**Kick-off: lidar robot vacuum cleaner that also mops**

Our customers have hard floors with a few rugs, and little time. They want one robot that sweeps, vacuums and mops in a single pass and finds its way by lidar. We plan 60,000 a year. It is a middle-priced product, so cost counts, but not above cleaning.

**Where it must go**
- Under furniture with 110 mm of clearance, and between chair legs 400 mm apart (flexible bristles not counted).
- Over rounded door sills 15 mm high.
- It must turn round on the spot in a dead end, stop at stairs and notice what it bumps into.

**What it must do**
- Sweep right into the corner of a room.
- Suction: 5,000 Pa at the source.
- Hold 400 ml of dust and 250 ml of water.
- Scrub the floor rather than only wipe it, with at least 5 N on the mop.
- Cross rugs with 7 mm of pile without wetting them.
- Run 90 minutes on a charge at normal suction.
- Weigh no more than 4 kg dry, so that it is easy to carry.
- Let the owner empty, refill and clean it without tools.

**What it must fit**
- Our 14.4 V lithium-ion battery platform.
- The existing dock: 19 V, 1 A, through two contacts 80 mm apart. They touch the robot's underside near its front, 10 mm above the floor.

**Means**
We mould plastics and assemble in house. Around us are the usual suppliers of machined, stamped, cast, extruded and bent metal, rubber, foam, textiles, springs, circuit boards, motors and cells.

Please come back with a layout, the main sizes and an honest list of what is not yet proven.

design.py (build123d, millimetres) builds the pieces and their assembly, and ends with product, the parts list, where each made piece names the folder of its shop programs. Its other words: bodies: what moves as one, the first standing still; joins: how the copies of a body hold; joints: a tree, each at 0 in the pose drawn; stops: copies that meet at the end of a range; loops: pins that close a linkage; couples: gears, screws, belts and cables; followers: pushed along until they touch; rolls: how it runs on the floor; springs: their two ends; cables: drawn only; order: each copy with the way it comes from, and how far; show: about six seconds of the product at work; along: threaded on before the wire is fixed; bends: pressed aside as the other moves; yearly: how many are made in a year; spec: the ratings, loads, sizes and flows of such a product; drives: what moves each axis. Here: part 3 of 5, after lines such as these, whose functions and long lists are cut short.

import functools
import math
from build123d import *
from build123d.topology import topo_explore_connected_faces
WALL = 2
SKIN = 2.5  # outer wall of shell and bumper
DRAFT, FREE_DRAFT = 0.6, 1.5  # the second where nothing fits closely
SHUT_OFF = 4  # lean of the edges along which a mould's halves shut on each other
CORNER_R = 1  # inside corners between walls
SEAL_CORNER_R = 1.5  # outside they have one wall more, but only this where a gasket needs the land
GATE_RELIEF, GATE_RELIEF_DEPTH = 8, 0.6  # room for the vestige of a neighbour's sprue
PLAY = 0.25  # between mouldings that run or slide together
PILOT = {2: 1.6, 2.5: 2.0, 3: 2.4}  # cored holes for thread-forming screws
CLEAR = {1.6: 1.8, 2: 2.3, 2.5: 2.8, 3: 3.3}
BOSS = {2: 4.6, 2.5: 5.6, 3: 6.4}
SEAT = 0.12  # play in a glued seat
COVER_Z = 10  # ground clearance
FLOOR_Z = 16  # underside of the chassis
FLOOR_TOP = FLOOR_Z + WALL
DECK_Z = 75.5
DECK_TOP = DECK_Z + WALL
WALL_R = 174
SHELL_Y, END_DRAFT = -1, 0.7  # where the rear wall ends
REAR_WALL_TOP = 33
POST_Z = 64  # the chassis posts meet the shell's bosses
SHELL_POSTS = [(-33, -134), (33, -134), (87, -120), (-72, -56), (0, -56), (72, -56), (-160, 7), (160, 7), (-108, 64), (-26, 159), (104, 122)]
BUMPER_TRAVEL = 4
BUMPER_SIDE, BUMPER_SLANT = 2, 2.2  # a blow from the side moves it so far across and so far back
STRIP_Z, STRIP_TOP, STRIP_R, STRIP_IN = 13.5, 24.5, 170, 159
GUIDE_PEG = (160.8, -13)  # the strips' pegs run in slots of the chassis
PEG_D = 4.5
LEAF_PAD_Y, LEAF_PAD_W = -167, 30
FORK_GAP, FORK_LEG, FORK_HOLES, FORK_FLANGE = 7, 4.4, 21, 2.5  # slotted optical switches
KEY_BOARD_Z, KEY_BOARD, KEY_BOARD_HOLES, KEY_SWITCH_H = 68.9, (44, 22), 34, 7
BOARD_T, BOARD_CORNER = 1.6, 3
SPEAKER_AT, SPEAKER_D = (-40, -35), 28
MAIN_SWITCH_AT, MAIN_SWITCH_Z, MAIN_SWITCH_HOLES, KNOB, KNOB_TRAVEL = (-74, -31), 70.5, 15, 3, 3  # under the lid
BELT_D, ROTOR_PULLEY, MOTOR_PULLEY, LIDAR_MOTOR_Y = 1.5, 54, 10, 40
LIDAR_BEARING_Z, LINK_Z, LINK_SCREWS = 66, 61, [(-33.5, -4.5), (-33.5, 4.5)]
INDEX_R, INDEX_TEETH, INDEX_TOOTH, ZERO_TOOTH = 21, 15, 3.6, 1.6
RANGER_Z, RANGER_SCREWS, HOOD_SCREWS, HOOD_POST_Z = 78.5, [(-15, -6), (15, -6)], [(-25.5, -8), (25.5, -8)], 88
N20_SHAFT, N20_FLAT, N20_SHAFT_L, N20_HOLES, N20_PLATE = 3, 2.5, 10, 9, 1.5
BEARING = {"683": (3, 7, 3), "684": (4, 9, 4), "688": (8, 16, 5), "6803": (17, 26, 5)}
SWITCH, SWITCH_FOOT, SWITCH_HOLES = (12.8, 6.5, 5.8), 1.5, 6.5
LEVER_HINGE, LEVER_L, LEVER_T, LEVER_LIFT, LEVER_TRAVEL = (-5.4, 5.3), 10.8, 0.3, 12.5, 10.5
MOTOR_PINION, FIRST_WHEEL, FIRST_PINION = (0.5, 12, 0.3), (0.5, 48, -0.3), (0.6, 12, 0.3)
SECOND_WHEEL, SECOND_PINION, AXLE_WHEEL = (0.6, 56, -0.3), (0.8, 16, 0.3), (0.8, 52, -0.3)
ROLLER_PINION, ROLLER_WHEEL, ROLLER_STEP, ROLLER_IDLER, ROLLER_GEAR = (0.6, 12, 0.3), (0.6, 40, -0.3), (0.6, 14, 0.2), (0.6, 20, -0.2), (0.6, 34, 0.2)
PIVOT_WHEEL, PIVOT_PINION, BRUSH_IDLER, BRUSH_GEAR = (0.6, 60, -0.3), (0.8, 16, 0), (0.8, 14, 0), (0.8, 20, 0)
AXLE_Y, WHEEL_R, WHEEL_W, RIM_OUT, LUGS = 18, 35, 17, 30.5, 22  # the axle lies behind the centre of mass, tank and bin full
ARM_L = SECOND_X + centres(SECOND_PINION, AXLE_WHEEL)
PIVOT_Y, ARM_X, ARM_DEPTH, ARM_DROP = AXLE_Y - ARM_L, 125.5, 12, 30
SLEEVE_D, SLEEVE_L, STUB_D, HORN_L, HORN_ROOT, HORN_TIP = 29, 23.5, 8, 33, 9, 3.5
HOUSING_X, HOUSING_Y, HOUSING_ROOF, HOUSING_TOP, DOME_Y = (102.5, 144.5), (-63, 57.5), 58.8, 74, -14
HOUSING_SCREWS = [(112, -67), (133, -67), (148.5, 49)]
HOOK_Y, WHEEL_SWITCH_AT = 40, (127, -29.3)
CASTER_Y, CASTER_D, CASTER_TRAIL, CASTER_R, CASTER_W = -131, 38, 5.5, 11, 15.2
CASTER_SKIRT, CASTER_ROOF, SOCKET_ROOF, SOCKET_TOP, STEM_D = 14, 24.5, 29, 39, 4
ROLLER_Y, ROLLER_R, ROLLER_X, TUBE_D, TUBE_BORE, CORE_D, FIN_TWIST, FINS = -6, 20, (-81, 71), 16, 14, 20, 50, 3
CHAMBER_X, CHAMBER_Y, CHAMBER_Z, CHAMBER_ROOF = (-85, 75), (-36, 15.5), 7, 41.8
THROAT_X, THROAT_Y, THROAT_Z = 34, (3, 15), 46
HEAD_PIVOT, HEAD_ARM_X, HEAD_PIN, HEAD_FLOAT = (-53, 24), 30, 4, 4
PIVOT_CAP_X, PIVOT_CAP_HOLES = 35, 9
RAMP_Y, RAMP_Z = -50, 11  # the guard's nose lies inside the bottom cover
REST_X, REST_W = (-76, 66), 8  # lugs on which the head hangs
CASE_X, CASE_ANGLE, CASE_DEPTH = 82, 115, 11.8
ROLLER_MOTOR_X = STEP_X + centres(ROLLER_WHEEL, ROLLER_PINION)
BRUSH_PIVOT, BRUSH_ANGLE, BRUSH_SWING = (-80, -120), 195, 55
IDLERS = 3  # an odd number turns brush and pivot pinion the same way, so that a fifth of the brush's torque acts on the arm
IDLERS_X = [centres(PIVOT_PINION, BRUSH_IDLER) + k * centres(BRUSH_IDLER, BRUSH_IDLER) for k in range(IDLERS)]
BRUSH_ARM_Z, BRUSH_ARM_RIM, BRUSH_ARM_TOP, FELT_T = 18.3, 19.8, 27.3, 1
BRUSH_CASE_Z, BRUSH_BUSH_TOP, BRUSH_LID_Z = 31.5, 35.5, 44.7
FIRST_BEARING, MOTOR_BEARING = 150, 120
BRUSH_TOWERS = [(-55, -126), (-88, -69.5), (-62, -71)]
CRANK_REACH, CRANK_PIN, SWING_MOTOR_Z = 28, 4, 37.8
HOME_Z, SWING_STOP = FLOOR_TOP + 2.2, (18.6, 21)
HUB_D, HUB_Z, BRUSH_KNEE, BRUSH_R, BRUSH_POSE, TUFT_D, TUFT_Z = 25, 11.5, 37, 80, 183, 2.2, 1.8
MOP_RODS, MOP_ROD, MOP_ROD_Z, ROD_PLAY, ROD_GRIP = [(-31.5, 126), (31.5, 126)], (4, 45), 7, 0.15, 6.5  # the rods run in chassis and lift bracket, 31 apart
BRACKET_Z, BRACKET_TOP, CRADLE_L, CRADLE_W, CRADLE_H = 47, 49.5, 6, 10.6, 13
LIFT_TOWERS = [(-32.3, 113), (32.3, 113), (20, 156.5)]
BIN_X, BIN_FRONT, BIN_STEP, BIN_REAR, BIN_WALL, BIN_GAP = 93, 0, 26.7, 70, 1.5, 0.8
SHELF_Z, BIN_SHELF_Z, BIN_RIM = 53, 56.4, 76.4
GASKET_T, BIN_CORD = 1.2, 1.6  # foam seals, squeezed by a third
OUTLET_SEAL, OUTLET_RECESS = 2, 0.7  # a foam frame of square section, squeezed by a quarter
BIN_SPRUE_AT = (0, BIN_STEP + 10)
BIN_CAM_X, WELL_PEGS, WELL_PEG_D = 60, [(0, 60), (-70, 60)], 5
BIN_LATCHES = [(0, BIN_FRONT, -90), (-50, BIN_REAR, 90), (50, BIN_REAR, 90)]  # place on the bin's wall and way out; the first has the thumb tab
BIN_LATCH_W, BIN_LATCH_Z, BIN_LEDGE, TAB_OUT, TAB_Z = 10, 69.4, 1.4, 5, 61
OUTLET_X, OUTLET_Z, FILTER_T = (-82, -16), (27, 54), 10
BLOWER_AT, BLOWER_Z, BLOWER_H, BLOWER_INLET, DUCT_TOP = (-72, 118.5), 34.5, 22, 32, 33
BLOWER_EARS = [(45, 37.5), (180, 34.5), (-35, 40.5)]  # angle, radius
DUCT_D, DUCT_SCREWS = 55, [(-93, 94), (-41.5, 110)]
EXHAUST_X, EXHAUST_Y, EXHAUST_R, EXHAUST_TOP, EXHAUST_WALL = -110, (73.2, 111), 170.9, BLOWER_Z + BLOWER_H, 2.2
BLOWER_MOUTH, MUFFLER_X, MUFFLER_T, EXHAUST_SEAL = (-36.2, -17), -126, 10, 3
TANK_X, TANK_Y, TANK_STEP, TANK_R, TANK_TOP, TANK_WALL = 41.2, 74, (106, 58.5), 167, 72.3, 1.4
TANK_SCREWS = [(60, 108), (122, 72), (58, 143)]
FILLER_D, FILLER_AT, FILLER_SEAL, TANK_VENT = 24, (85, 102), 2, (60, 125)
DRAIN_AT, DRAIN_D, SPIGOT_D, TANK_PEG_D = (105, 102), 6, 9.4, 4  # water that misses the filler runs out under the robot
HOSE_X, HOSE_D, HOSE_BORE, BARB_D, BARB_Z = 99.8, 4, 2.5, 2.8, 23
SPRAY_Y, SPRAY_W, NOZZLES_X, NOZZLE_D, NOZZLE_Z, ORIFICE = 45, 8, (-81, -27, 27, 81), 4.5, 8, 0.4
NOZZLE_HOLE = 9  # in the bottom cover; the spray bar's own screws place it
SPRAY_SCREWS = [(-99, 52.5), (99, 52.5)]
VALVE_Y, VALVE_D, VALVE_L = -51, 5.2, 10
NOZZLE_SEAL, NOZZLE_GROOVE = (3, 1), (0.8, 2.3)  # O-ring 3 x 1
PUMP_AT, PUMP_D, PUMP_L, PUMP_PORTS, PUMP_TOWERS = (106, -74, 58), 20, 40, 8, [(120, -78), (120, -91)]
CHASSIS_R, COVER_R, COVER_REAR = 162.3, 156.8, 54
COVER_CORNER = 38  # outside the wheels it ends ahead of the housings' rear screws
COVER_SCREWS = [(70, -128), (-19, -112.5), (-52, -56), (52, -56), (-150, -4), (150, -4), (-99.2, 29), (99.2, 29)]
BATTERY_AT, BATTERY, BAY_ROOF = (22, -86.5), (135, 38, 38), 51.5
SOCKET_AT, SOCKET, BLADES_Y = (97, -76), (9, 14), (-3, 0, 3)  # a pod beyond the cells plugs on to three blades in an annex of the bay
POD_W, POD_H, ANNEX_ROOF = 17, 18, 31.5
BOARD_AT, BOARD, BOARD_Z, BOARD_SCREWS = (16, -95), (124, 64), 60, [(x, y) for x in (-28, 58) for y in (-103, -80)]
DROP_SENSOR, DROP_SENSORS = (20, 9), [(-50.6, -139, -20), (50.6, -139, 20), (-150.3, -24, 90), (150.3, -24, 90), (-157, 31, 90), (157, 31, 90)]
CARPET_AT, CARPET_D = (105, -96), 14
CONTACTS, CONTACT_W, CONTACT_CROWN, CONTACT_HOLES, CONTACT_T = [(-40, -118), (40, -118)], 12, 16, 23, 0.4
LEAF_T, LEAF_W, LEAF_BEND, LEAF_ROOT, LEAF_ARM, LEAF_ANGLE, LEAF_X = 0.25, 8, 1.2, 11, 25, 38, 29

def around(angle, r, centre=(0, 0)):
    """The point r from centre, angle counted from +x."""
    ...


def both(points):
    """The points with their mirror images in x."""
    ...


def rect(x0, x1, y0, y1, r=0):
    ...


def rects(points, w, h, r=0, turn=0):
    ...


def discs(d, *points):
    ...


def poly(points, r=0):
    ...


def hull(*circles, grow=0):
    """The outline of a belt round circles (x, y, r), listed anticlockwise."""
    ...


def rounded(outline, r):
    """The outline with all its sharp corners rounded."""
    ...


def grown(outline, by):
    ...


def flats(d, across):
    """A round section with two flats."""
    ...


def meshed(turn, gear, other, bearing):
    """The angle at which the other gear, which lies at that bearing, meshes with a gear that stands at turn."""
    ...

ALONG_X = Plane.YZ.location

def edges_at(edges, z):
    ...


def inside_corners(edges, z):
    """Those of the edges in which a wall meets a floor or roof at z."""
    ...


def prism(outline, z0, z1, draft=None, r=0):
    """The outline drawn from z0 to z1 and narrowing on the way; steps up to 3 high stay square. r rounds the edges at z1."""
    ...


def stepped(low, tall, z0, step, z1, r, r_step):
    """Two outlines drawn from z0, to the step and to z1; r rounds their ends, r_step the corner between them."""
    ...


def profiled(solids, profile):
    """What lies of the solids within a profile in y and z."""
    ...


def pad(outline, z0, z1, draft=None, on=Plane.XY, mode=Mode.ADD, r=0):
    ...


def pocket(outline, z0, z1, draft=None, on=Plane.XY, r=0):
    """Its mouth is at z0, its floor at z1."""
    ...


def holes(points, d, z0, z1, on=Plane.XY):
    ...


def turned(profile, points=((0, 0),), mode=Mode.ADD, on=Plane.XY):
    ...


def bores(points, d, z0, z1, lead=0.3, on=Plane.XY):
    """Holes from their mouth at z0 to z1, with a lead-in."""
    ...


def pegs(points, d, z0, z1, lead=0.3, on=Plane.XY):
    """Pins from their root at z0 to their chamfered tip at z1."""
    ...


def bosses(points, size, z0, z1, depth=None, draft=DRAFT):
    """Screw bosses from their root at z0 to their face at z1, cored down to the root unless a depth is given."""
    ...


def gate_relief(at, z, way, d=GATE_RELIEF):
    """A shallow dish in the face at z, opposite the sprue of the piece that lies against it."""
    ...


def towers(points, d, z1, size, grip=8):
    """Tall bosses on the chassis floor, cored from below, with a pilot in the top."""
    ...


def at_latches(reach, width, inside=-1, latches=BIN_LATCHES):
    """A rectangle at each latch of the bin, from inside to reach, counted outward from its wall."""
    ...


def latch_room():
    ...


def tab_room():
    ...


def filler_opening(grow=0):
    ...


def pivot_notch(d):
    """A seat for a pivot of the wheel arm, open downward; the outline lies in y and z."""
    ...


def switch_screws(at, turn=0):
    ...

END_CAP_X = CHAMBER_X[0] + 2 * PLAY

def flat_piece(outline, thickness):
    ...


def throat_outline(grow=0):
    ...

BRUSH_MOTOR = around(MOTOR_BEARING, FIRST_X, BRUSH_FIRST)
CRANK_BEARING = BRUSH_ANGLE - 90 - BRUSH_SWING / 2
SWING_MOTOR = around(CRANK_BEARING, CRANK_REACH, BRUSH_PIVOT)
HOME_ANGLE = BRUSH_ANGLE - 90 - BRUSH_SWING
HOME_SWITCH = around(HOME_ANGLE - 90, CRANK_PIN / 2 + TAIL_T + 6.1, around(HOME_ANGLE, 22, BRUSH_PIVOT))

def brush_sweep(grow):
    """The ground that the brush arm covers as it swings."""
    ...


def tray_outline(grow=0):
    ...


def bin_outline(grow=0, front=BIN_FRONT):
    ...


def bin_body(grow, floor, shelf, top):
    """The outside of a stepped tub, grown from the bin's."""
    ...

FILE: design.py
def bin_room(grow, floor, shelf):
    """The inside of a stepped tub."""
    return stepped(bin_outline(grow), bin_outline(grow, BIN_STEP), DECK_TOP, shelf, floor, CORNER_R, SEAL_CORNER_R)


def outlet(grow=0):
    """The filter's window in x and z."""
    return rect(OUTLET_X[0] - grow, OUTLET_X[1] + grow, OUTLET_Z[0] - grow, OUTLET_Z[1] + grow, 1.5 + grow / 2)


def rear_wall_y(grow, z):
    return BIN_REAR + grow - (DECK_TOP - z) * math.tan(math.radians(DRAFT))


BIN_FLOOR = FLOOR_TOP + WALL
OUTLET_MID = sum(OUTLET_Z) / 2
FILTER_W, FILTER_H = OUTLET_X[1] - OUTLET_X[0] + 8, 38
FILTER_Y = rear_wall_y(-BIN_WALL, BIN_FLOOR + BIN_WALL) - 0.7


def gasket_recess():
    """The outlet gasket's seat in the well's rear wall, open upward."""
    margin = OUTLET_SEAL + 0.8
    return prism(rect(OUTLET_X[0] - margin, OUTLET_X[1] + margin, BIN_REAR - 5, BIN_REAR + BIN_GAP + OUTLET_RECESS), DECK_TOP, OUTLET_Z[0] - margin)[0]


def well_notches():
    """Room for the bin lid's latches and thumb tab."""
    return prism(latch_room(), DECK_Z, BIN_LATCH_Z - 4, SHUT_OFF) + prism(tab_room(), DECK_Z, TAB_Z - 1, SHUT_OFF)


def make_bin_well():
    with BuildPart() as well:
        add(bin_body(BIN_GAP + WALL, FLOOR_TOP, SHELF_Z, DECK_Z))
        add([bin_room(BIN_GAP, BIN_FLOOR, SHELF_Z + WALL), gasket_recess()], mode=Mode.SUBTRACT)
        for wall, floor, edge in (BIN_STEP, BIN_FLOOR, BIN_FLOOR + SEAL_CORNER_R), (BIN_FRONT, SHELF_Z + WALL, BIN_SHELF_Z + SEAL_CORNER_R):  # cams push the bin on to its gasket in the last 5 of its way
            y = wall + (DECK_TOP - edge) * math.tan(math.radians(DRAFT)) - 0.05
            cam = poly([(y - 1.6, floor), (y, floor), (y - 0.03, edge + 2), (y - 0.9, edge + 5), (y - 1.6, edge + 5)])
            for x in -BIN_CAM_X, BIN_CAM_X:
                pad(cam, x - 1, x + 1, 0, Plane.YZ)
        pegs(WELL_PEGS, WELL_PEG_D, FLOOR_TOP, FLOOR_Z + 0.2)  # they stand in the chassis and take the gaskets' thrust
        add(well_notches(), mode=Mode.SUBTRACT)
        gate_relief(BIN_SPRUE_AT, BIN_FLOOR, -1)
        pocket(throat_outline(), SHELF_Z, SHELF_Z + WALL)
        bars = rects([(OUTLET_X[0] + (OUTLET_X[1] - OUTLET_X[0]) * k / 6, OUTLET_MID) for k in range(1, 6)], 1.6, 60)
        pocket(outlet() - bars, -BIN_REAR + 1, -BIN_REAR - 4, 0, Plane.XZ)  # the grille
    return well.part


def make_bin():
    back = rear_wall_y(-BIN_WALL, BIN_FLOOR + BIN_WALL)
    with BuildPart() as tub:
        add(bin_body(0, BIN_FLOOR, BIN_SHELF_Z, BIN_RIM))
        pad(at_latches(BIN_LEDGE, BIN_LATCH_W + 2), BIN_RIM, BIN_LATCH_Z)  # ledges for the lid's latches
        add(bin_room(-BIN_WALL, BIN_FLOOR + BIN_WALL, BIN_SHELF_Z + BIN_WALL), mode=Mode.SUBTRACT)
        pad(rect(-THROAT_X - 1.4, THROAT_X + 1.4, THROAT_Y[1] + 1, THROAT_Y[1] + 2.4), BIN_SHELF_Z + BIN_WALL, BIN_SHELF_Z + BIN_WALL + 2.5)  # keeps dust from sliding back
        pocket(throat_outline(), BIN_SHELF_Z, BIN_SHELF_Z + BIN_WALL)
        middle, half, front = sum(OUTLET_X) / 2, FILTER_W / 2 + 0.2, FILTER_Y - FILTER_T + 0.2
        rails = rect(middle - half - 1.7, middle + half + 1.7, front - 1.7, back + 0.8) - rect(middle - half, middle + half, front, back + 0.05, BIN_WALL / 2) - rect(*OUTLET_X, front - 3, back + 2)
        pad(rails, BIN_FLOOR + BIN_WALL, BIN_FLOOR + 24)  # the filter slides down between these
        pocket(outlet(), -back + 1, -BIN_REAR - 1, 0, Plane.XZ)
    return tub.part


def bin_latch_windows(reach=0.2):
    """They run from the bin's wall to the latches; reach counts from the ledges."""
    return at_latches(BIN_LEDGE + reach, BIN_LATCH_W, 0)


def latch_blade(latch, profile):
    """A profile in that latch's plane, between flanks that taper downward."""
    blade = prism(at_latches(10, BIN_LATCH_W, -2, [latch]), DECK_TOP, TAB_Z - 1, SHUT_OFF)[0]
    return blade.intersect(prism(poly(profile), -10, 10, 0)[0].moved(latch_plane(latch).location)).solid()


def latch_plane(latch):
    """Its x runs outward from the ledge of that latch and its y up."""
    x, y, way = latch
    return Plane((*around(way, BIN_LEDGE, (x, y)), 0), x_dir=(*around(way, 1), 0), z_dir=(*around(way - 90, 1), 0))


def make_bin_lid():
    top, grips = DECK_TOP + 1.8, both([(26, 48)])
    y, z = FILTER_Y - FILTER_T + 0.7, BIN_FLOOR + BIN_WALL + FILTER_H + 0.15  # the filter's upper front edge
    with BuildPart() as lid:
        pad(bin_outline() + at_latches(BIN_LEDGE + 1.5, BIN_LATCH_W + 5), DECK_TOP, top)
        pad(bin_outline(-BIN_WALL - 0.15) - bin_outline(-BIN_WALL - 1.4), DECK_TOP, DECK_TOP - 3)
        pad(rects(grips, 21, 27, 6), DECK_TOP, DECK_TOP - 9, r=CORNER_R + BIN_WALL)  # finger wells
        fillet(inside_corners(lid.edges(Select.LAST), DECK_TOP), CORNER_R)
        pocket(rects(grips, 18, 24, 4.5), top, DECK_TOP - 7.5, r=CORNER_R)
        fillet(edges_at(lid.edges(Select.LAST), top), CORNER_R + BIN_WALL)
        wedge = poly([(y - 5, DECK_TOP), (y + 4, DECK_TOP), (y + 3.5, z + 3.5), (y - 2.5, z - 2.5), (y - 4.4, z - 2.5)])  # presses the filter down and on to its gasket
        add(prism(rects([(sum(OUTLET_X) / 2, y)], 1.8, 20), DECK_TOP, z - 3)[0].intersect(prism(wedge, -100, 100, 0)[0].moved(ALONG_X)))
        pad(rect(-THROAT_X - 6, THROAT_X + 6, THROAT_Y[0] - 0.2, THROAT_Y[0] + 1.3), DECK_TOP, DECK_TOP - 9)  # turns the jet rearward
        fillet(edges_at(lid.edges(Select.LAST), DECK_TOP).filter_by(Axis.X).sort_by(SortBy.LENGTH)[-1], CORNER_R)
        catch = BIN_LATCH_Z - 0.05
        barb_side = [(0.5, catch - 3), (-0.6, catch - 0.5), (-0.6, catch), (0.1, catch), (0.2, DECK_TOP), (1.5, DECK_TOP)]
        tab, hook = [(1.65, catch - 2.2), (TAB_OUT, TAB_Z + 1), (TAB_OUT - 0.9, TAB_Z)], [(1.35, catch - 3)]
        for latch, back in zip(BIN_LATCHES, (tab, hook, hook)):  # a thumb lifts the tab, and the lid tips off its two rear hooks
            add(latch_blade(latch, barb_side + back))
        pocket(bin_latch_windows(), DECK_TOP, top, -SHUT_OFF)
    return lid.part


def outlet_window():
    return Pos(-sum(OUTLET_X) / 2, -OUTLET_MID) * outlet()


def outlet_frame(width):
    return Pos(-sum(OUTLET_X) / 2, -OUTLET_MID) * outlet(width) - outlet_window()


def outlet_gasket_outline():
    return outlet_frame(OUTLET_SEAL)


def make_outlet_gasket():
    return flat_piece(outlet_gasket_outline(), OUTLET_SEAL)


def filter_gasket_outline():
    return outlet_frame(3.4)


def make_filter_gasket():
    return flat_piece(filter_gasket_outline(), GASKET_T)


def inlet_gasket_outline():
    return throat_outline(3.2) - throat_outline()


def make_inlet_gasket():
    return flat_piece(inlet_gasket_outline(), 2)


DUCT_Y, DUCT_FOOT, DUCT_ROOF = rear_wall_y(BIN_GAP + WALL, OUTLET_MID) + 0.8, FLOOR_TOP + 0.8, OUTLET_Z[1] + 4.5
DUCT_X = OUTLET_X[0] - 5.5, OUTLET_X[1] + 5.5


def duct_plans(inset):
    """The low run to the blower, and the tall chamber behind the grille."""
    x0, x1, front = DUCT_X[0] + inset, DUCT_X[1] - inset, DUCT_Y - 10
    neck = rect(x0, BLOWER_AT[0] + DUCT_D / 2 - inset, front, BLOWER_AT[1])
    return rounded(neck + discs(DUCT_D - 2 * inset, BLOWER_AT), 3), rect(x0, x1, front, 80.4 - inset, 3.5 - inset)


def duct_body(inset):
    """A hood that is open below, where the chassis closes it, and toward the grille."""
    radii = (CORNER_R, SEAL_CORNER_R) if inset else (SEAL_CORNER_R, CORNER_R)
    return stepped(*duct_plans(inset), DUCT_FOOT, DUCT_TOP - inset, DUCT_ROOF - inset, *radii)


def duct_front():
    """What lies ahead of the duct's open face, which leans with the well's wall; the outline lies in y and z."""
    top = 2 * OUTLET_MID - FLOOR_TOP
    return poly([(DUCT_Y - 0.24, FLOOR_TOP), (DUCT_Y + 0.24, top), (0, top), (0, FLOOR_TOP)])


def make_duct():
    with BuildPart() as duct:
        add(duct_body(0))
        pad(discs(BOSS[2.5], *DUCT_SCREWS) + rects([(DUCT_SCREWS[0][0] + 4, DUCT_SCREWS[0][1])], 5, 2.4) + rects([(DUCT_SCREWS[1][0] - 2, DUCT_SCREWS[1][1])], 4, BOSS[2.5] - 0.6), DUCT_FOOT, FLOOR_TOP + 9)
        add(duct_body(1.7), mode=Mode.SUBTRACT)
        pad(discs(BOSS[2.5] - 0.8, *DUCT_SCREWS), DUCT_FOOT, FLOOR_TOP)  # feet set the squeeze of the seal
        pocket(duct_front(), -100, 0, 0, Plane.YZ)
        holes([BLOWER_AT], BLOWER_INLET, DUCT_TOP - 1.7, DUCT_TOP)
        bores(DUCT_SCREWS, PILOT[2.5], FLOOR_TOP, FLOOR_TOP + 7.5)
    return duct.part

def duct_seal_outline():
    low, tall = duct_plans(0)
    return (low + tall) & rect(-200, 200, rear_wall_y(BIN_GAP + WALL, FLOOR_TOP) + 0.05, 200)


def make_duct_seal():
    return flat_piece(duct_seal_outline(), GASKET_T)


def duct_gasket_outline():
    """y runs downward from the middle of the grille."""
    half = (DUCT_X[1] - DUCT_X[0]) / 2
    return rect(-half, half, OUTLET_MID - DUCT_ROOF, OUTLET_MID - DUCT_FOOT - 0.1) - outlet_window()


def make_duct_gasket():
    return flat_piece(duct_gasket_outline(), GASKET_T)


def blower_ring_outline():
    return discs(BLOWER_INLET + 14) - discs(BLOWER_INLET)


def make_blower_ring():
    return flat_piece(blower_ring_outline(), 2)


def exhaust_channel(wall=0):
    """The way from the blower's mouth to the shell's slots."""
    return rect(-200, EXHAUST_X + wall, EXHAUST_Y[0] - wall, EXHAUST_Y[1] + wall, 2 * CORNER_R + wall)


def exhaust_seal_outline():
    return exhaust_channel(EXHAUST_WALL) & discs(2 * EXHAUST_R)


def make_exhaust_seal():
    return flat_piece(exhaust_seal_outline(), EXHAUST_SEAL)


def muffler_outline():
    return rects([(0, 0)], EXHAUST_Y[1] - EXHAUST_Y[0] + 0.8, EXHAUST_TOP - FLOOR_TOP, 1)


def make_muffler():
    return flat_piece(muffler_outline(), MUFFLER_T)


def battery_pad_outline():
    return rects([(0, 0)], 100, 28, 3)


def make_battery_pad():
    return flat_piece(battery_pad_outline(), 2)


# Water


@functools.cache
def tank_outline():
    post = SHELL_POSTS[-1]
    clear = hull((*post, 6.8), (1.2 * post[0], 1.2 * post[1], 14))
    return rounded((discs(2 * TANK_R) & poly([(TANK_X, TANK_Y), (TANK_STEP[0], TANK_Y), TANK_STEP, (200, TANK_STEP[1]), (200, 200), (TANK_X, 200)])) - clear, 3.6)


def barb(on, length=8):
    """A hose nipple along z of the plane, with its bore."""
    turned([(0, -1), (BARB_D / 2 + 0.2, -1), (BARB_D / 2, length - 1), (BARB_D / 2 - 0.2, length), (0, length)], on=on)
    holes([(0, 0)], 1.2, -3, length, on)


TANK_PORT = Plane((HOSE_X, TANK_Y + 0.5, BARB_Z), x_dir=(1, 0, 0), z_dir=(0, -1, 0))


def make_tank():
    with BuildPart() as tank:
        pad(tank_outline(), TANK_TOP, FLOOR_TOP, r=CORNER_R + TANK_WALL)
        pocket(grown(tank_outline(), -TANK_WALL), TANK_TOP, FLOOR_TOP + TANK_WALL, r=CORNER_R)
        pad(discs(BOSS[2.5], *TANK_SCREWS), FLOOR_TOP + TANK_WALL, FLOOR_TOP + 9)
        bores(TANK_SCREWS, PILOT[2.5], FLOOR_TOP, FLOOR_TOP + 7.4)
        barb(TANK_PORT)
        pad(discs(DRAIN_D + 4.4, DRAIN_AT), FLOOR_TOP + TANK_WALL, TANK_TOP)  # the drain passes through tank and chassis
        fillet(inside_corners(tank.edges(Select.LAST), FLOOR_TOP + TANK_WALL), CORNER_R)
        pad(discs(SPIGOT_D, DRAIN_AT), FLOOR_TOP, FLOOR_Z + 0.2)
        pocket(discs(DRAIN_D + 1.2, DRAIN_AT), FLOOR_Z + 0.2, TANK_TOP)
        pegs([FILLER_AT], TANK_PEG_D, FLOOR_TOP, FLOOR_Z + 0.2)
    return tank.part


def make_tank_lid():
    top = TANK_TOP + 1.8
    with BuildPart() as lid:
        pad(tank_outline(), TANK_TOP, top)
        pad(grown(tank_outline(), -TANK_WALL - 0.1) - grown(tank_outline(), -TANK_WALL - 1.3), TANK_TOP, TANK_TOP - 2)  # locates it for welding
        pad(discs(FILLER_D, FILLER_AT), top, DECK_TOP)
        pocket(discs(FILLER_D - 3, FILLER_AT), DECK_TOP, TANK_TOP)
        holes([DRAIN_AT], DRAIN_D, TANK_TOP, top)
        holes([TANK_VENT], 2, TANK_TOP, top)  # air enters through the membrane over it
    return lid.part


def filler_gasket_outline():
    """It closes the gap between deck and tank round the filler and its drain."""
    return filler_opening(3.2) - filler_opening(0.2)


def make_filler_gasket():
    return flat_piece(filler_gasket_outline(), FILLER_SEAL)


def make_tank_plug():
    r, neck = (FILLER_D - 3) / 2 + 0.3, TANK_TOP - DECK_TOP
    with BuildPart() as plug:
        turned([(0, 1.6), (r + 3, 1.6), (r + 3, 0), (r, 0), (r - 0.05, neck), (r + 0.25, neck - 0.5), (r - 0.7, neck - 1.8), (r - 1.9, neck - 1.8), (r - 2.1, 0), (0, 0)])  # its bead catches under the neck
        pad(rect(r, r + 11, -4, 4, 3), 0.2, 1.6)  # pull tab
    return plug.part


def spray_outline(grow=0):
    return rects([(0, SPRAY_Y)], 2 * HOSE_X + SPRAY_W + 2 * grow, SPRAY_W + 2 * grow, SPRAY_W / 2 + grow - 0.1)


def make_spray_bar():
    low, nozzles = COVER_Z + WALL, [(x, SPRAY_Y) for x in NOZZLES_X]
    with BuildPart() as bar:
        pad(spray_outline(), low, FLOOR_Z - 1.2)
        pocket(spray_outline(-1.6), FLOOR_Z - 1.2, low + 1.2)
        pad(discs(NOZZLE_D + 3, *nozzles), low, NOZZLE_Z, FREE_DRAFT)
        bores(nozzles, NOZZLE_D, NOZZLE_Z, NOZZLE_Z + 3.4, 0.5)
        pocket(discs(2.2, *nozzles), NOZZLE_Z + 3.4, low + 1.2, 3)
    return bar.part


def make_spray_bar_lid():
    with BuildPart() as lid:
        pad(spray_outline() + [hull((x, SPRAY_Y, 2.6), (x, y, 2.6)) for x, y in SPRAY_SCREWS], FLOOR_Z - 1.2, FLOOR_Z)
        holes(SPRAY_SCREWS, CLEAR[2], FLOOR_Z - 1.2, FLOOR_Z)
        pad(spray_outline(-1.65) - spray_outline(-2.35), FLOOR_Z - 1.2, FLOOR_Z - 2.2)  # the tongue locates it for welding
        barb(Plane((HOSE_X, SPRAY_Y, FLOOR_Z)), 10)
    return lid.part


def make_nozzle():
    r, floor, (z0, z1) = (NOZZLE_D - 0.15) / 2, NOZZLE_SEAL[0] / 2 + 0.03, NOZZLE_GROOVE
    with BuildPart() as nozzle:
        turned([(ORIFICE / 2, -1.4), (3, -1.4), (3.5, -0.9), (3.5, 0), (r, 0), (r, z0), (floor, z0), (floor, z1), (r, z1), (r, 3), (r - 0.3, 3.3), (0.68, 3.3), (0.62, -0.4), (ORIFICE / 2, -0.4)])
    return nozzle.part


# Chassis


def wheel_openings(front, rear):
    return rect(HOUSING_X[0] + WALL, HOUSING_X[1] - WALL, front, rear, 2) + rect(WALL - HOUSING_X[1], -HOUSING_X[0] - WALL, front, rear, 2)


def head_opening(front=CHAMBER_Y[0] - 7):
    return rect(CHAMBER_X[0] - 6, CASE_X + 16.5, front, CHAMBER_Y[1] + 7.2, 3)


def guide_slot(side):
    """A diamond: its flanks turn a blow from the side into travel toward the switches, and centre the bumper again."""
    way = (0, 0), (BUMPER_SIDE, BUMPER_SLANT), (0, BUMPER_TRAVEL), (-BUMPER_SIDE, BUMPER_SLANT)
    return hull(*[(side * GUIDE_PEG[0] + x, GUIDE_PEG[1] + y, PEG_D / 2 + 0.05) for x, y in way])


def annex_outline(grow):
    (x, y), half = SOCKET_AT, POD_W / 2 + 0.8 + grow
    return rect(x - 20, x + SOCKET[0] / 2 + 0.8 + grow, y - half, y + half, 1 + grow)


def bay_outline(grow):
    return rects([BATTERY_AT], BATTERY[0] + 1.6 + 2 * grow, BATTERY[1] + 1.6 + 2 * grow, 1.5 + grow)


def leaf_line():
    """The corners of a bumper spring's middle line: hook, root, arm and tip."""
    tip = (0, LEAF_PAD_Y + LEAF_T / 2 - 0.11)
    knee = around(LEAF_ANGLE, LEAF_ARM, tip)
    shift = LEAF_X - knee[0]
    return [(x + shift, y) for x, y in [(knee[0] + LEAF_ROOT, knee[1] + 4), (knee[0] + LEAF_ROOT, knee[1]), knee, tip, around(160, 4, tip)]]


LEAF_Y = leaf_line()[1][1]
LEAF_Z = FLOOR_TOP + LEAF_W / 2
LEAF_SCREWS = [(s * (LEAF_X + 2.5), LEAF_Y + LEAF_T / 2 + BOSS[2.5] / 2 + 0.06) for s in (1, -1)]
CONTACT_SCREWS = [(x + s * CONTACT_HOLES / 2, y) for x, y in CONTACTS for s in (-1, 1)]
CAP_SCREWS = both([(PIVOT_CAP_X, HEAD_PIVOT[0] + s * PIVOT_CAP_HOLES / 2) for s in (-1, 1)])
PIVOT_CAP_Z = HEAD_PIVOT[1] + HEAD_PIN / 2 + 0.15
BLOWER_SCREWS = [around(a, r, BLOWER_AT) for a, r in BLOWER_EARS]
PUMP_EAR_Z = PUMP_AT[2] - PUMP_D / 2


def make_chassis():
    front = discs(2 * CHASSIS_R, (0, BUMPER_SLANT)) & rect(-200, 200, -200, 1)
    rear = discs(2 * (WALL_R - SKIN - 0.3)) & rect(-200, 200, SHELL_Y + 0.3, 200)
    caster, nipple = (0, CASTER_Y), both([(HOSE_X, SPRAY_Y)])
    leaf_pegs = both([(LEAF_X + LEAF_ROOT - 1.55, LEAF_Y + LEAF_T / 2 + 1.4), *[(LEAF_X + x, LEAF_Y - LEAF_T / 2 - 1.4) for x in (0.7, LEAF_ROOT - 2.5)]])
    with BuildPart() as chassis:
        tabs = rects(both([(GUIDE_PEG[0], -8)]), 14, 22) & discs(2 * (STRIP_R - BUMPER_SIDE - 1.2), (0, BUMPER_SLANT))
        floor = front + rear + tabs - (brush_sweep(1.5) - hull((*BRUSH_PIVOT, 9.2), (BRUSH_PIVOT[0] + 6, BRUSH_PIVOT[1], 13.5)))
        tongues = rects([(x, CHAMBER_Y[1] + 6.7) for x in REST_X], REST_W + 2, 6, 1)  # the head's lugs lie on these
        pad(floor - wheel_openings(HOUSING_Y[0] + WALL, HOUSING_Y[1] - WALL) - (head_opening() - tongues) - tray_outline(0.4) - guide_slot(1) - guide_slot(-1) - rects(DROP_SENSORS, *DROP_SENSOR, 1.5), FLOOR_Z, FLOOR_TOP)
        # walls, battery bay and caster socket
        pad(exhaust_seal_outline() - exhaust_channel(), FLOOR_TOP, EXHAUST_TOP)  # walls of the exhaust channel, with a notch for the blower's mouth
        pocket(rect(EXHAUST_X - 1, EXHAUST_X + 4, BLOWER_AT[1] + BLOWER_MOUTH[0] - 0.4, BLOWER_AT[1] + BLOWER_MOUTH[1] + 0.4), EXHAUST_TOP, BLOWER_Z)
        pad(rear - discs(2 * (WALL_R - SKIN - 2.5)) - exhaust_channel(1), FLOOR_TOP, REAR_WALL_TOP)  # rear wall, which centres the top shell
        pad(front - discs(2 * CHASSIS_R - 4.8, (0, BUMPER_SLANT)) & rect(48, 200, -200, -38), FLOOR_TOP, PUMP_EAR_Z - 0.5)  # inner wall behind the bumper
        pad(bay_outline(WALL), FLOOR_TOP, BAY_ROOF + WALL, r=CORNER_R + WALL)
        pad(annex_outline(WALL), FLOOR_TOP, ANNEX_ROOF + WALL)
        pad(discs(CASTER_D + 7.4, caster) + rect(-11, 11, CASTER_Y, BATTERY_AT[1]), FLOOR_TOP, SOCKET_ROOF + WALL, r=CORNER_R + WALL)
        fillet([edge for edge in inside_corners(chassis.edges(), FLOOR_TOP) if edge.length > 2 * WALL], CORNER_R)  # the walls' ends stay square
        pad(discs(STEM_D + 4.4, caster), SOCKET_ROOF + WALL, SOCKET_TOP)
        pocket(bay_outline(0), FLOOR_Z, BAY_ROOF, r=CORNER_R)
        pocket(annex_outline(0), FLOOR_Z, ANNEX_ROOF)
        pocket(discs(CASTER_D + 3, caster), FLOOR_Z, SOCKET_ROOF, r=CORNER_R)
        bores([caster], STEM_D + 0.15, SOCKET_ROOF, SOCKET_TOP)
        pocket(rects([SOCKET_AT], *SOCKET, 2), ANNEX_ROOF, ANNEX_ROOF + WALL)
        bosses(BOARD_SCREWS, 2.5, BAY_ROOF + WALL, BOARD_Z, 7.1)
        # posts for the top shell, and towers for the modules
        pad(discs(11, *SHELL_POSTS), FLOOR_TOP, POST_Z)
        pocket(discs(7.6, *SHELL_POSTS), FLOOR_Z, POST_Z - WALL)
        holes(SHELL_POSTS, CLEAR[3], POST_Z - WALL, POST_Z)
        towers(BRUSH_TOWERS, 6.8, BRUSH_CASE_Z, 2.5)
        towers(BLOWER_SCREWS, 6.8, BLOWER_Z, 2.5)
        towers(PUMP_TOWERS, 7.2, PUMP_EAR_Z, 2.5)
        towers(LIFT_TOWERS, 6.6, BRACKET_Z, 2.5)
        bores(MOP_RODS, MOP_ROD[0] + ROD_PLAY, FLOOR_TOP, FLOOR_Z)
        # cradles that close the wheel housings' notches
        for x, d in (HOUSING_X[0] + 1, SLEEVE_D), (HOUSING_X[1] - 1, STUB_D):
            add(profiled(prism(rects(both([(x, PIVOT_Y)]), WALL, 2 * d), FLOOR_TOP, WHEEL_R - d / 4), pivot_notch(d - 0.4)))
            for side in -1, 1:
                holes([(PIVOT_Y, WHEEL_R)], d + PLAY, side * x - 1.5, side * x + 1.5, Plane.YZ)
        # seats for the cleaning head's pins
        bosses(CAP_SCREWS, 2, FLOOR_TOP, PIVOT_CAP_Z)
        pad(rects(both([(PIVOT_CAP_X, HEAD_PIVOT[0])]), 1.8, PIVOT_CAP_HOLES - 3), FLOOR_TOP, HEAD_PIVOT[1] - HEAD_PIN / 2 - 0.05)
        # bosses and holes for screws from below
        pad(discs(BOSS[2.5], *COVER_SCREWS), FLOOR_TOP, FLOOR_TOP + 6.5)
        bores(COVER_SCREWS, PILOT[2.5], FLOOR_Z, FLOOR_TOP + 5.2)
        pad(discs(BOSS[2], *CONTACT_SCREWS, *SPRAY_SCREWS), FLOOR_TOP, FLOOR_TOP + 5.8)
        bores(CONTACT_SCREWS + SPRAY_SCREWS, PILOT[2], FLOOR_Z, FLOOR_TOP + 4.6)
        pocket(discs(CLEAR[3], *both(HOUSING_SCREWS)) + discs(CLEAR[2.5], *TANK_SCREWS, *DUCT_SCREWS) + discs(4.6, *nipple) + discs(CARPET_D, CARPET_AT) + discs(5, *CONTACTS), FLOOR_Z, FLOOR_TOP)
        pocket(discs(WELL_PEG_D + 0.15, *WELL_PEGS) + discs(TANK_PEG_D + PLAY, FILLER_AT) + discs(SPIGOT_D + 0.4, DRAIN_AT), FLOOR_Z, FLOOR_TOP)
        # ribs that locate the bin well and the muffler, and stiffen the floor
        inset = (DECK_TOP - FLOOR_TOP) * math.tan(math.radians(DRAFT)) - BIN_GAP - WALL - 0.15
        ribs = rects(both([(BIN_X - inset + 0.7, 61)]), 1.4, 8) + rect(-2, 80, BIN_REAR - inset, BIN_REAR - inset + 1.4) + rect(-93, -88.5, BIN_REAR - inset, BIN_REAR - inset + 1.4)
        pad(ribs + rects([(MUFFLER_X + x, sum(EXHAUST_Y) / 2) for x in (-0.7, MUFFLER_T + 0.7)], 1.4, 30), FLOOR_TOP, FLOOR_TOP + 3)
        pad(discs(16, BRUSH_PIVOT) - discs(11, BRUSH_PIVOT), FLOOR_TOP, BRUSH_ARM_Z - 0.05)  # the brush arm turns on this ring
        bosses(switch_screws(HOME_SWITCH, HOME_ANGLE), 2, FLOOR_TOP, HOME_Z, HOME_Z - FLOOR_Z)
        pad(discs(2.8, *leaf_pegs), FLOOR_TOP, FLOOR_TOP + LEAF_W - 0.5)
        bosses(LEAF_SCREWS, 2.5, FLOOR_TOP, FLOOR_TOP + LEAF_W)  # a washer on each holds its bumper spring down
    return chassis.part


def cover_openings():
    windows = rects(DROP_SENSORS[:2], DROP_SENSOR[0], DROP_SENSOR[1], 1.5) + rects([(x + math.copysign(5, x), y, a) for x, y, a in DROP_SENSORS[2:]], DROP_SENSOR[0], DROP_SENSOR[1] + 10, 1.5)
    windows += rects([(x - math.copysign(3, x), y, a) for x, y, a in DROP_SENSORS[4:]], *DROP_SENSOR, 1.5)  # the rear ones cut right through the rim
    corners = rects(both([(HOUSING_X[0] + WALL + 40, COVER_CORNER + 10)]), 80, 20)
    return windows + corners + discs(CASTER_D + 3, (0, CASTER_Y)) + brush_sweep(9) + wheel_openings(PIVOT_Y + 1.5, AXLE_Y + WHEEL_R - 3)


def make_bottom_cover():
    top = COVER_Z + WALL
    with BuildPart() as cover:
        turned([(0, COVER_Z), (COVER_R - 4, COVER_Z), (COVER_R, STRIP_Z), (COVER_R, FLOOR_Z), (COVER_R - 1.6, FLOOR_Z), (COVER_R - 1.6, STRIP_Z + 0.8), (COVER_R - 4.6, top), (0, top)], [(0, BUMPER_SLANT)])
        pocket(poly([(COVER_REAR, COVER_Z), (200, COVER_Z), (200, FLOOR_Z), (COVER_REAR - 0.1, FLOOR_Z)]), -200, 200, 0, Plane.YZ)
        guides = rects([(0, SPRAY_Y + s * (SPRAY_W / 2 + 0.9)) for s in (-1, 1)], 186, 1.4) - rects([(0, SPRAY_Y)], GATE_RELIEF, 20)  # broken at the spray bar's gates
        pad(guides + rects([(0, RAMP_Y - 2.5), (0, 33)], 80, 1.4), top, FLOOR_Z)  # ribs hold the spray bar and bear on the chassis
        pad(discs(9, *COVER_SCREWS), top, FLOOR_Z)
        pocket(discs(5.6, *COVER_SCREWS), COVER_Z, FLOOR_Z - WALL)
        holes(COVER_SCREWS, CLEAR[2.5], FLOOR_Z - WALL, FLOOR_Z)
        pocket(cover_openings(), FLOOR_Z, COVER_Z)
        pocket(head_opening(RAMP_Y - 0.8) + rects(CONTACTS, CONTACT_CROWN + 1, CONTACT_W + 1, 0.8) + discs(CARPET_D + 1, CARPET_AT) + discs(NOZZLE_HOLE, *[(x, SPRAY_Y) for x in NOZZLES_X]), COVER_Z, top)
    return cover.part


def bent_strip(line, thickness, radius, width, on):
    """A strip along a middle line whose corners are bent to an inside radius."""
    with BuildLine() as middle:
        FilletPolyline(*line, radius=radius + thickness / 2)
    path = middle.wire()
    section = Face.make_rect(width, thickness, Plane(path @ 0, x_dir=(0, 0, 1), z_dir=path % 0))
    add(Solid.sweep(section, path).moved(on.location))


def contact_line():
    half, end, rise = (CONTACT_CROWN - CONTACT_T) / 2, CONTACT_HOLES / 2 + 3.5, FLOOR_Z - COVER_Z - CONTACT_T / 2
    return [(-end, rise), (-half, rise), (-half, CONTACT_T / 2), (half, CONTACT_T / 2), (half, rise), (end, rise)]


def make_contact():
    with BuildPart() as contact:
        bent_strip(contact_line(), CONTACT_T, CONTACT_T, CONTACT_W, Plane.XZ)
        holes(both([(CONTACT_HOLES / 2, 0)]), CLEAR[2], 0, 10)
    return contact.part


def make_bumper_spring():
    with BuildPart() as leaf:
        bent_strip([(x - LEAF_X, y - LEAF_Y) for x, y in leaf_line()], LEAF_T, LEAF_BEND, LEAF_W, Plane.XY)
    return leaf.part


def make_main_board():
    with BuildPart() as board:
        pad(rects([(0, 0)], *BOARD, BOARD_CORNER), 0, BOARD_T)
        holes([(x - BOARD_AT[0], y - BOARD_AT[1]) for x, y in BOARD_SCREWS], 2.7, 0, BOARD_T)
    return board.part


def make_key_board():
    with BuildPart() as board:
        pad(rects([(0, 0)], *KEY_BOARD, BOARD_CORNER), 0, BOARD_T)
        holes(both([(KEY_BOARD_HOLES / 2, 0)]), 2.2, 0, BOARD_T)
    return board.part


# Standard parts


def pan_head(d, length, head, height, tip, point):
    with BuildPart() as screw:
        turned([(0, -length), (tip / 2, -length), (d / 2, point - length), (d / 2, 0), (head / 2, 0), (head / 2, 0.55 * height), (head / 3, height), (0, height)])
        pocket(rect(-d / 2, d / 2, -d / 8, d / 8) + rect(-d / 8, d / 8, -d / 2, d / 2), height, 0.4 * height)
    return screw.part


def tapping(d, length):
    return pan_head(d, length, 1.9 * d, 0.83 * d, 0.2 * d, 0.8 * d)


def machine_screw(d, length):
    return pan_head(d, length, 2 * d, 0.82 * d, 0.76 * d, 0.12 * d)


def dowel(d, length):
    with BuildPart() as pin:
        turned([(0, 0), (0.4 * d, 0), (d / 2, d / 10), (d / 2, length - d / 10), (0.4 * d, length), (0, length)])
    return pin.part


def ring(inside, outside, height):
    return flat_piece(discs(outside) - discs(inside), height)


def bearing_rings(name):
    bore, outside, width = BEARING[name]
    between = round(bore + 0.325 * (outside - bore), 1)
    with BuildPart() as outer:
        turned([(between / 2 + 0.05, 0), (outside / 2 - 0.3, 0), (outside / 2, 0.3), (outside / 2, width - 0.3), (outside / 2 - 0.3, width), (between / 2 + 0.05, width)])
    return ring(bore, between, width), outer.part


def make_clip():
    return flat_piece(discs(7) - discs(3.2) - poly([(0, -1.35), (4, -2), (4, 2), (0, 1.35)]), 0.6)


# Motors; the face is z = 0 and the shaft points up


def motor_can(motor, encoder=False):
    can, length, boss, boss_height, shaft, _, pitch, thread = motor
    with BuildPart() as body:
        turned([(shaft / 2 + 0.02, boss_height), (boss / 2, boss_height), (boss / 2, 0), (can / 2 - 0.7, 0), (can / 2, -0.7), (can / 2, 2.5 - length), (can / 2 - 0.5, 2.5 - length), (can / 2 - 0.5, -length),
                (boss / 2, -length), (boss / 2, -length - 1.2), (0, -length - 1.2), (0, -3), (shaft / 2 + 0.02, -3)])
        holes(both([(pitch / 2, 0)]), thread, 0, -3.5)
        pad(rects(both([(can / 3, 0)]), 0.4, 2.4), -length, -length - 2.5)  # terminals
        if encoder:
            pad(discs(can - 3), -length - 1.2, -length - 2.5)  # board with two Hall sensors
            pad(discs(12), -length - 2.5, -length - 5.5)  # magnet disc
    return body.part


def motor_shaft(motor):
    with BuildPart() as shaft:
        pegs([(0, 0)], motor[4], -2.9, motor[5], 0.2)  # knurled under the pinion
    return shaft.part


def gear_motor(encoder=False):
    plate = rects([(0, 0)], 12, 10)
    with BuildPart() as body:
        pad(plate, 0, -N20_PLATE)
        pad(discs(2, (4.9, -3.9), (-4.9, 3.9)), -N20_PLATE, -8, 0)
        pad(discs(5.8, (-1.8, -1.8)), -5, -8)
        pad(plate, -8, -9)
        pad(flats(12, 10), -9, -24, 0)
        pad(discs(4), 0, 0.8)
        holes([(0, 0)], N20_SHAFT + 0.06, -2, 1)
        holes(both([(N20_HOLES / 2, 0)]), 1.6, -2, 0)
        pad(discs(5) + rects(both([(4, 0)]), 0.4, 1.8), -24, -26)
        if encoder:
            pad(plate, -26, -27)
            pad(discs(7.6), -27, -32, 0)
    return body.part


def make_gear_motor_shaft():
    with BuildPart() as shaft:
        pad(discs(N20_SHAFT), -1.7, N20_SHAFT_L, 0)
        pad(discs(7), -1.7, -4.5)
        pocket(rect(-2, 2, N20_FLAT - N20_SHAFT / 2, 2), N20_SHAFT_L, 1, 0)
    return shaft.part


def volute(grow=0):
    return discs(67 + 2 * grow, (2.2, -2.8)) + rect(EXHAUST_X - BLOWER_AT[0] + min(grow, 0), 2.2, BLOWER_MOUTH[0] - grow, BLOWER_MOUTH[1] + grow)


def make_blower():
    ears = [around(a, r) for a, r in BLOWER_EARS]
    with BuildPart() as case:
        pad(volute(), 0, BLOWER_H, 0)
        pad(discs(7, *ears) + rects([(*around(a, r - 3), a) for a, r in BLOWER_EARS], 6, 7), 0, WALL)
        pad(discs(30), BLOWER_H, BLOWER_H + 5, 0)  # motor and driver
        pocket(volute(-1.5), 1.5, BLOWER_H - 1.5, 0)
        holes([(0, 0)], BLOWER_INLET - 2, 0, 1.5)
        holes([(0, 0)], 3.04, BLOWER_H - 1.5, BLOWER_H + 4)
        holes(ears, CLEAR[2.5], 0, WALL)
    return case.part


def make_impeller():
    with BuildPart() as impeller:
        pad(discs(54), BLOWER_H - 3, BLOWER_H - 2)
        pad(rects([(*around(40 * k, 19.5), 40 * k + 50) for k in range(9)], 14, 0.8), BLOWER_H - 3, 4, 0)
        pad(discs(3), BLOWER_H - 2, BLOWER_H + 3.9, 0)
    return impeller.part


def make_pump():
    """Its head is at y = 0 and its motor lies toward -y."""
    ears = [(x - PUMP_AT[0], y - PUMP_AT[1]) for x, y in PUMP_TOWERS]
    with BuildPart() as pump:
        pad(discs(PUMP_D), 0, 18, 0, Plane.XZ)
        pad(flats(PUMP_D, 15.4), 18, PUMP_L, 0, Plane.XZ)
        pad(rect(-4, ears[0][0] + 3.5, ears[1][1] - 3.5, ears[0][1] + 3.5, 1), -PUMP_D / 2, WALL - PUMP_D / 2)
        holes(ears, CLEAR[2.5], -PUMP_D / 2, WALL - PUMP_D / 2)
        for z in -PUMP_PORTS / 2, PUMP_PORTS / 2:
            barb(Plane((HOSE_X - PUMP_AT[0], 0, z), x_dir=(1, 0, 0), z_dir=(0, 1, 0)))
    return pump.part


def hose(*corners):
    """A silicone tube through points in y and z."""
    with BuildLine(Plane.YZ) as line:
        FilletPolyline(*corners, radius=8)
    with BuildPart() as tube:
        with BuildSketch(Plane(line.wire() @ 0, z_dir=line.wire() % 0)):
            Circle(HOSE_D / 2)
            Circle(HOSE_BORE / 2, mode=Mode.SUBTRACT)
        sweep(path=line.wire())
    return tube.part


def make_suction_hose():
    z = PUMP_AT[2] + PUMP_PORTS / 2
    return hose((TANK_Y - 2, BARB_Z), (TANK_Y - 17, BARB_Z), (TANK_Y - 17, z), (PUMP_AT[1] + 2, z))


OUTFLOW_Z = PUMP_AT[2] - PUMP_PORTS / 2


def make_pump_hose():
    with BuildPart() as tube:
        pad(discs(HOSE_D, (0, OUTFLOW_Z)) - discs(HOSE_BORE, (0, OUTFLOW_Z)), -PUMP_AT[1] - 2, VALVE_L / 2 + 2 - VALVE_Y, 0, Plane.XZ)
    return tube.part


def make_drip_valve():
    """Its spring holds 0.15 bar, and the full tank stands 0.007 bar above the nozzles."""
    with BuildPart() as valve:
        pad(discs(VALVE_D), -VALVE_L / 2, VALVE_L / 2, 0, Plane.XZ)
        for way in -1, 1:
            barb(Plane((0, way * VALVE_L / 2, 0), x_dir=(1, 0, 0), z_dir=(0, way, 0)))
    return valve.part


def make_pressure_hose():
    return hose((SPRAY_Y, FLOOR_TOP + 1), (SPRAY_Y, OUTFLOW_Z), (VALVE_Y + VALVE_L / 2 + 2, OUTFLOW_Z))


# Switches, sensors and other bought units


def make_switch():
    length, height, thickness = SWITCH
    with BuildPart() as case:
        pad(rect(-length / 2, length / 2, -SWITCH_FOOT, height - SWITCH_FOOT, 0.4), 0, thickness, 0)
        holes(both([(SWITCH_HOLES / 2, 0)]), 2.1, 0, thickness)
        holes([LEVER_HINGE], 1.3, thickness / 2 - 1.7, thickness / 2 + 1.7)
        pad(rects([(x, -SWITCH_FOOT - 1.75) for x in (-5.08, 0, 5.08)], 0.5, 3.5), thickness / 2 - 0.6, thickness / 2 + 0.6)
    return case.part


def make_switch_lever():
    with BuildPart() as lever:
        pad(discs(1.2) + rect(0, LEVER_L, -LEVER_T / 2, LEVER_T / 2), SWITCH[2] / 2 - 1.6, SWITCH[2] / 2 + 1.6, 0)
    return lever.part


def make_key_switch():
    with BuildPart() as body:
        pad(rects([(0, 0)], 6, 6), 0, 3.5, 0)
        pad(rects([(0, -2.25), (0, 2.25)], 9, 0.7), 0, 0.3)
        holes([(0, 0)], 3.7, 2.2, 3.5)
    return body.part


def make_key_switch_button():
    with BuildPart() as button:
        pegs([(0, 0)], 3.5, 2.7, KEY_SWITCH_H, 0.15)
    return button.part


def make_speaker():
    r = SPEAKER_D / 2
    with BuildPart() as speaker:
        turned([(0, -1.2), (4.8, -2), (r - 2, -0.6), (r - 2, 0), (r, 0), (r, -1.1), (r - 2.3, -1.1), (11, -3.1), (6.75, -3.1), (6.75, -5), (0, -5)])
    return speaker.part


def make_bump_switch():
    with BuildPart() as switch:
        pad(rects([(0, 0)], FORK_HOLES + 6, 6, 2.9), 0, -FORK_FLANGE)
        pad(rects(both([((FORK_GAP + FORK_LEG) / 2, 0)]), FORK_LEG, 6), -FORK_FLANGE, -10.5, 0)
        holes(both([(FORK_HOLES / 2, 0)]), CLEAR[2], 0, -FORK_FLANGE)
    return switch.part


def make_main_switch():
    with BuildPart() as body:
        pad(rects([(0, 0)], MAIN_SWITCH_HOLES + 4.5, 5.8, 1), 0, -0.5)
        pad(rects([(0, 0)], 10.6, 5.8), -0.5, -5.5, 0)
        pad(rects([(x, 0) for x in (-3, 0, 3)], 0.5, 1.4), -5.5, -8.5)  # tags
        pocket(rects([(0, 0)], KNOB + KNOB_TRAVEL, KNOB + 0.1), 0, -3)
        holes(both([(MAIN_SWITCH_HOLES / 2, 0)]), CLEAR[2], 0, -0.5)
    return body.part


def make_main_switch_knob():
    with BuildPart() as knob:
        pad(rects([(KNOB_TRAVEL / 2, 0)], KNOB, KNOB), -3, 9, 0)
    return knob.part


def optical_sensor(width, height, corner):
    """Emitter and receiver look along z out of a block that plugs into a pocket; its board lies below z = 0."""
    with BuildPart() as sensor:
        pad(rects([(0, 0)], width - SEAT, height - SEAT, corner), 0, WALL)
        pad(rects([(0, 0)], width + 2, height + 2, 1), 0, -1.2)
        pad(rects([(0, 0)], 8.2, 4), -1.2, -5.4, 0)  # socket
        holes(both([(width / 4, 0)]), 5, WALL, 0.5)
    return sensor.part


def make_carpet_sensor():
    r = (CARPET_D - SEAT) / 2
    with BuildPart() as sensor:
        turned([(0, -6), (r - 0.4, -6), (r, -5.6), (r, 0), (r + 1, 0), (r + 1, 1.2), (r - 1, 1.2), (r - 1, 5), (0, 5)])
    return sensor.part


def make_thermistor():
    return flat_piece(discs(4), 8)


def make_antenna():
    return flat_piece(rects([(0, 0)], 9, 30, 1), 0.3)


def make_battery():
    length, width, height = BATTERY
    with BuildPart() as pack:
        pad(rects([(0, height / 2)], width, height, 9), -length / 2, length / 2, 0, Plane.YZ)
        x, y = SOCKET_AT[0] - BATTERY_AT[0], SOCKET_AT[1] - BATTERY_AT[1]
        pad(rect(length / 2 - 1, x + SOCKET[0] / 2, y - POD_W / 2, y + POD_W / 2, 1), 0, POD_H, 0)  # pod with protection board and receptacle
        pocket(rects([(x, y + blade) for blade in BLADES_Y], 5.6, 0.8), POD_H, POD_H - 5.5, 0)
    return pack.part


def make_battery_socket():
    with BuildPart() as socket:
        pad(rects([(0, 0)], SOCKET[0] - SEAT, SOCKET[1] - SEAT, 2), 0, 4.5, 0)
        pad(rects([(0, 0)], SOCKET[0] - SEAT, SOCKET[1] + 3, 1), 0, -1.2)
        pad(rects([(0, y) for y in BLADES_Y], 5, 0.8), -1.2, -6.2, 0)
    return socket.part


def make_filter():
    with BuildPart() as element:
        pad(rects([(0, FILTER_H / 2)], FILTER_W - 0.6, FILTER_H) - rects([(0, FILTER_H / 2)], FILTER_W - 8, FILTER_H - 9), 0.1, FILTER_T - 0.3, 0, Plane.XZ)
        pad(rects([(4 * k - 32, -FILTER_T / 2, 90 + (-1) ** k * 12) for k in range(17)], FILTER_T - 1.6, 0.4), 4, FILTER_H - 4, 0)  # pleats
    return element.part


def make_ranger():
    with BuildPart() as module:
        pad(rect(-20, 20, -10, 22, 2), 0, 1.2)
        pad(rect(-17, 17, 2, 22, 2), 1.2, 11, 0)
        pad(discs(11), 0, -6, 0)  # pick-up coil
        holes([(-11, 6.2), (10, 6.2)], 7, -22, -19, Plane.XZ)  # laser and lens
        holes(RANGER_SCREWS, CLEAR[2], 0, 1.2)
    return module.part


def make_lidar_link():
    with BuildPart() as link:
        pad(rect(-37, 5, -8, 8, 1.5), 0, -1.2)
        pad(discs(5), 0, 9, 0)  # optical receiver
        pad(rect(-INDEX_R - 3.6, -INDEX_R + 5.4, -2.2, 2.2), 0, 10.5, 0)  # slotted sensor
        pocket(rect(-INDEX_R - 2.3, -INDEX_R + 2.3, -3, 3), 10.5, 7.8)
        holes(LINK_SCREWS, CLEAR[2], 0, -1.2)
    return link.part


def cord(outline, d):
    """An endless round cord along the outline."""
    path = outline.face().outer_wire()
    with BuildPart() as loop:
        with BuildSketch(Plane(path @ 0, z_dir=path % 0)):
            Circle(d / 2)
        sweep(path=path)
    return loop.part


def make_belt():
    return cord(hull((0, 0, ROTOR_PULLEY / 2), (0, LIDAR_MOTOR_Y, MOTOR_PULLEY / 2)), BELT_D)


def make_bin_seal():
    return cord(bin_outline(-BIN_WALL - 0.2 + BIN_CORD / 2), BIN_CORD)


def make_nozzle_seal():
    with BuildPart() as seal:
        Torus(sum(NOZZLE_SEAL) / 2, NOZZLE_SEAL[1] / 2)
    return seal.part


def make_hose_clamp():
    with BuildPart() as clamp:
        Torus(HOSE_D / 2 + 0.25, 0.4)
        pad(discs(0.7, (-1, 0), (1, 0)), 2, 5, 0, Plane.YZ)  # ears
    return clamp.part


def make_membrane():
    return flat_piece(discs(8), 0.2)


# Places


def at(point, z, turn=0):
    return Pos(*point[:2], z) * Rot(0, 0, turn)


def inverted(point, z, turn=0):
    """A place whose z axis looks down, as for a screw that is driven from below."""
    return at(point, z, turn) * Rot(180, 0, 0)

def train(turn, *stages):
    """The angles of the gears of a train, from its output back to its motor; a stage is (wheel, pinion, bearing of the pinion)."""
    turns = [turn]
    for stage in stages:
        turns.append(meshed(turns[-1], *stage))
    return turns


def lever(pressed):
    return at(LEVER_HINGE, 0, LEVER_LIFT - pressed)


def motor_screws(motor, face):
    return [face * at((s * motor[6] / 2, 0), WALL) for s in (-1, 1)]


ORIGIN = (0, 0)
SIDES = (1, -1)  # left, right
ARMS = [Plane((s * ARM_X, PIVOT_Y, WHEEL_R), x_dir=(0, 1, 0), z_dir=(s, 0, 0)).location for s in SIDES]
AXLES = [arm * Pos(ARM_L, 0) for arm in ARMS]
WHEEL_TURNS = train(0, (AXLE_WHEEL, SECOND_PINION, 180), (SECOND_WHEEL, FIRST_PINION, 180), (FIRST_WHEEL, MOTOR_PINION, 180))
WHEEL_MOTORS = [arm * Rot(0, 0, 90) for arm in ARMS]
WHEEL_SWITCHES = [inverted(WHEEL_SWITCH_AT, HOUSING_ROOF + WALL + SWITCH[2]), at((-WHEEL_SWITCH_AT[0], WHEEL_SWITCH_AT[1]), HOUSING_ROOF + WALL, 180)]
CAP_LEVER = 2.5  # how far this lever is pressed at rest
WHEEL_SPRING_X, WHEEL_SPRING_Z = ARM_X + ARM_DEPTH + WALL / 2, WHEEL_R + HORN_L
CASTER_AXLE = Pos(0, CASTER_Y + CASTER_TRAIL, CASTER_R) * ALONG_X

ROLLER = Pos(0, ROLLER_Y, ROLLER_R)
CASE = Pos(CASE_X, ROLLER_Y, ROLLER_R) * ALONG_X * Rot(0, 0, CASE_ANGLE)
ROLLER_TURNS = train(0, (ROLLER_GEAR, ROLLER_IDLER, 0), (ROLLER_IDLER, ROLLER_STEP, 0), (ROLLER_WHEEL, ROLLER_PINION, 0))
ROLLER_MOTOR = CASE * at((ROLLER_MOTOR_X, 0), 0, 90)
IDLE_END = Pos(END_CAP_X, ROLLER_Y, ROLLER_R) * Rot(0, -90, 0)

SWING = at(BRUSH_PIVOT, 0, BRUSH_ANGLE)
BRUSH_IDLERS = [around(BRUSH_ANGLE, x, BRUSH_PIVOT) for x in IDLERS_X]
INWARD = BRUSH_ANGLE - 180
BRUSH_TURNS = train(BRUSH_POSE, (BRUSH_GEAR, BRUSH_IDLER, INWARD), *(IDLERS - 1) * [(BRUSH_IDLER, BRUSH_IDLER, INWARD)], (BRUSH_IDLER, PIVOT_PINION, INWARD), (PIVOT_WHEEL, FIRST_PINION, FIRST_BEARING), (FIRST_WHEEL, MOTOR_PINION, MOTOR_BEARING))
PIVOT_WHEEL_Z = BRUSH_BUSH_TOP + 0.1
BRUSH_MOTOR_FACE = inverted(BRUSH_MOTOR, BRUSH_LID_Z + WALL, MOTOR_BEARING - 90)
SWING_FACE = inverted(SWING_MOTOR, SWING_MOTOR_Z, CRANK_BEARING + 90)
SWING_CRANK = inverted(SWING_MOTOR, SWING_MOTOR_Z, BRUSH_ANGLE)
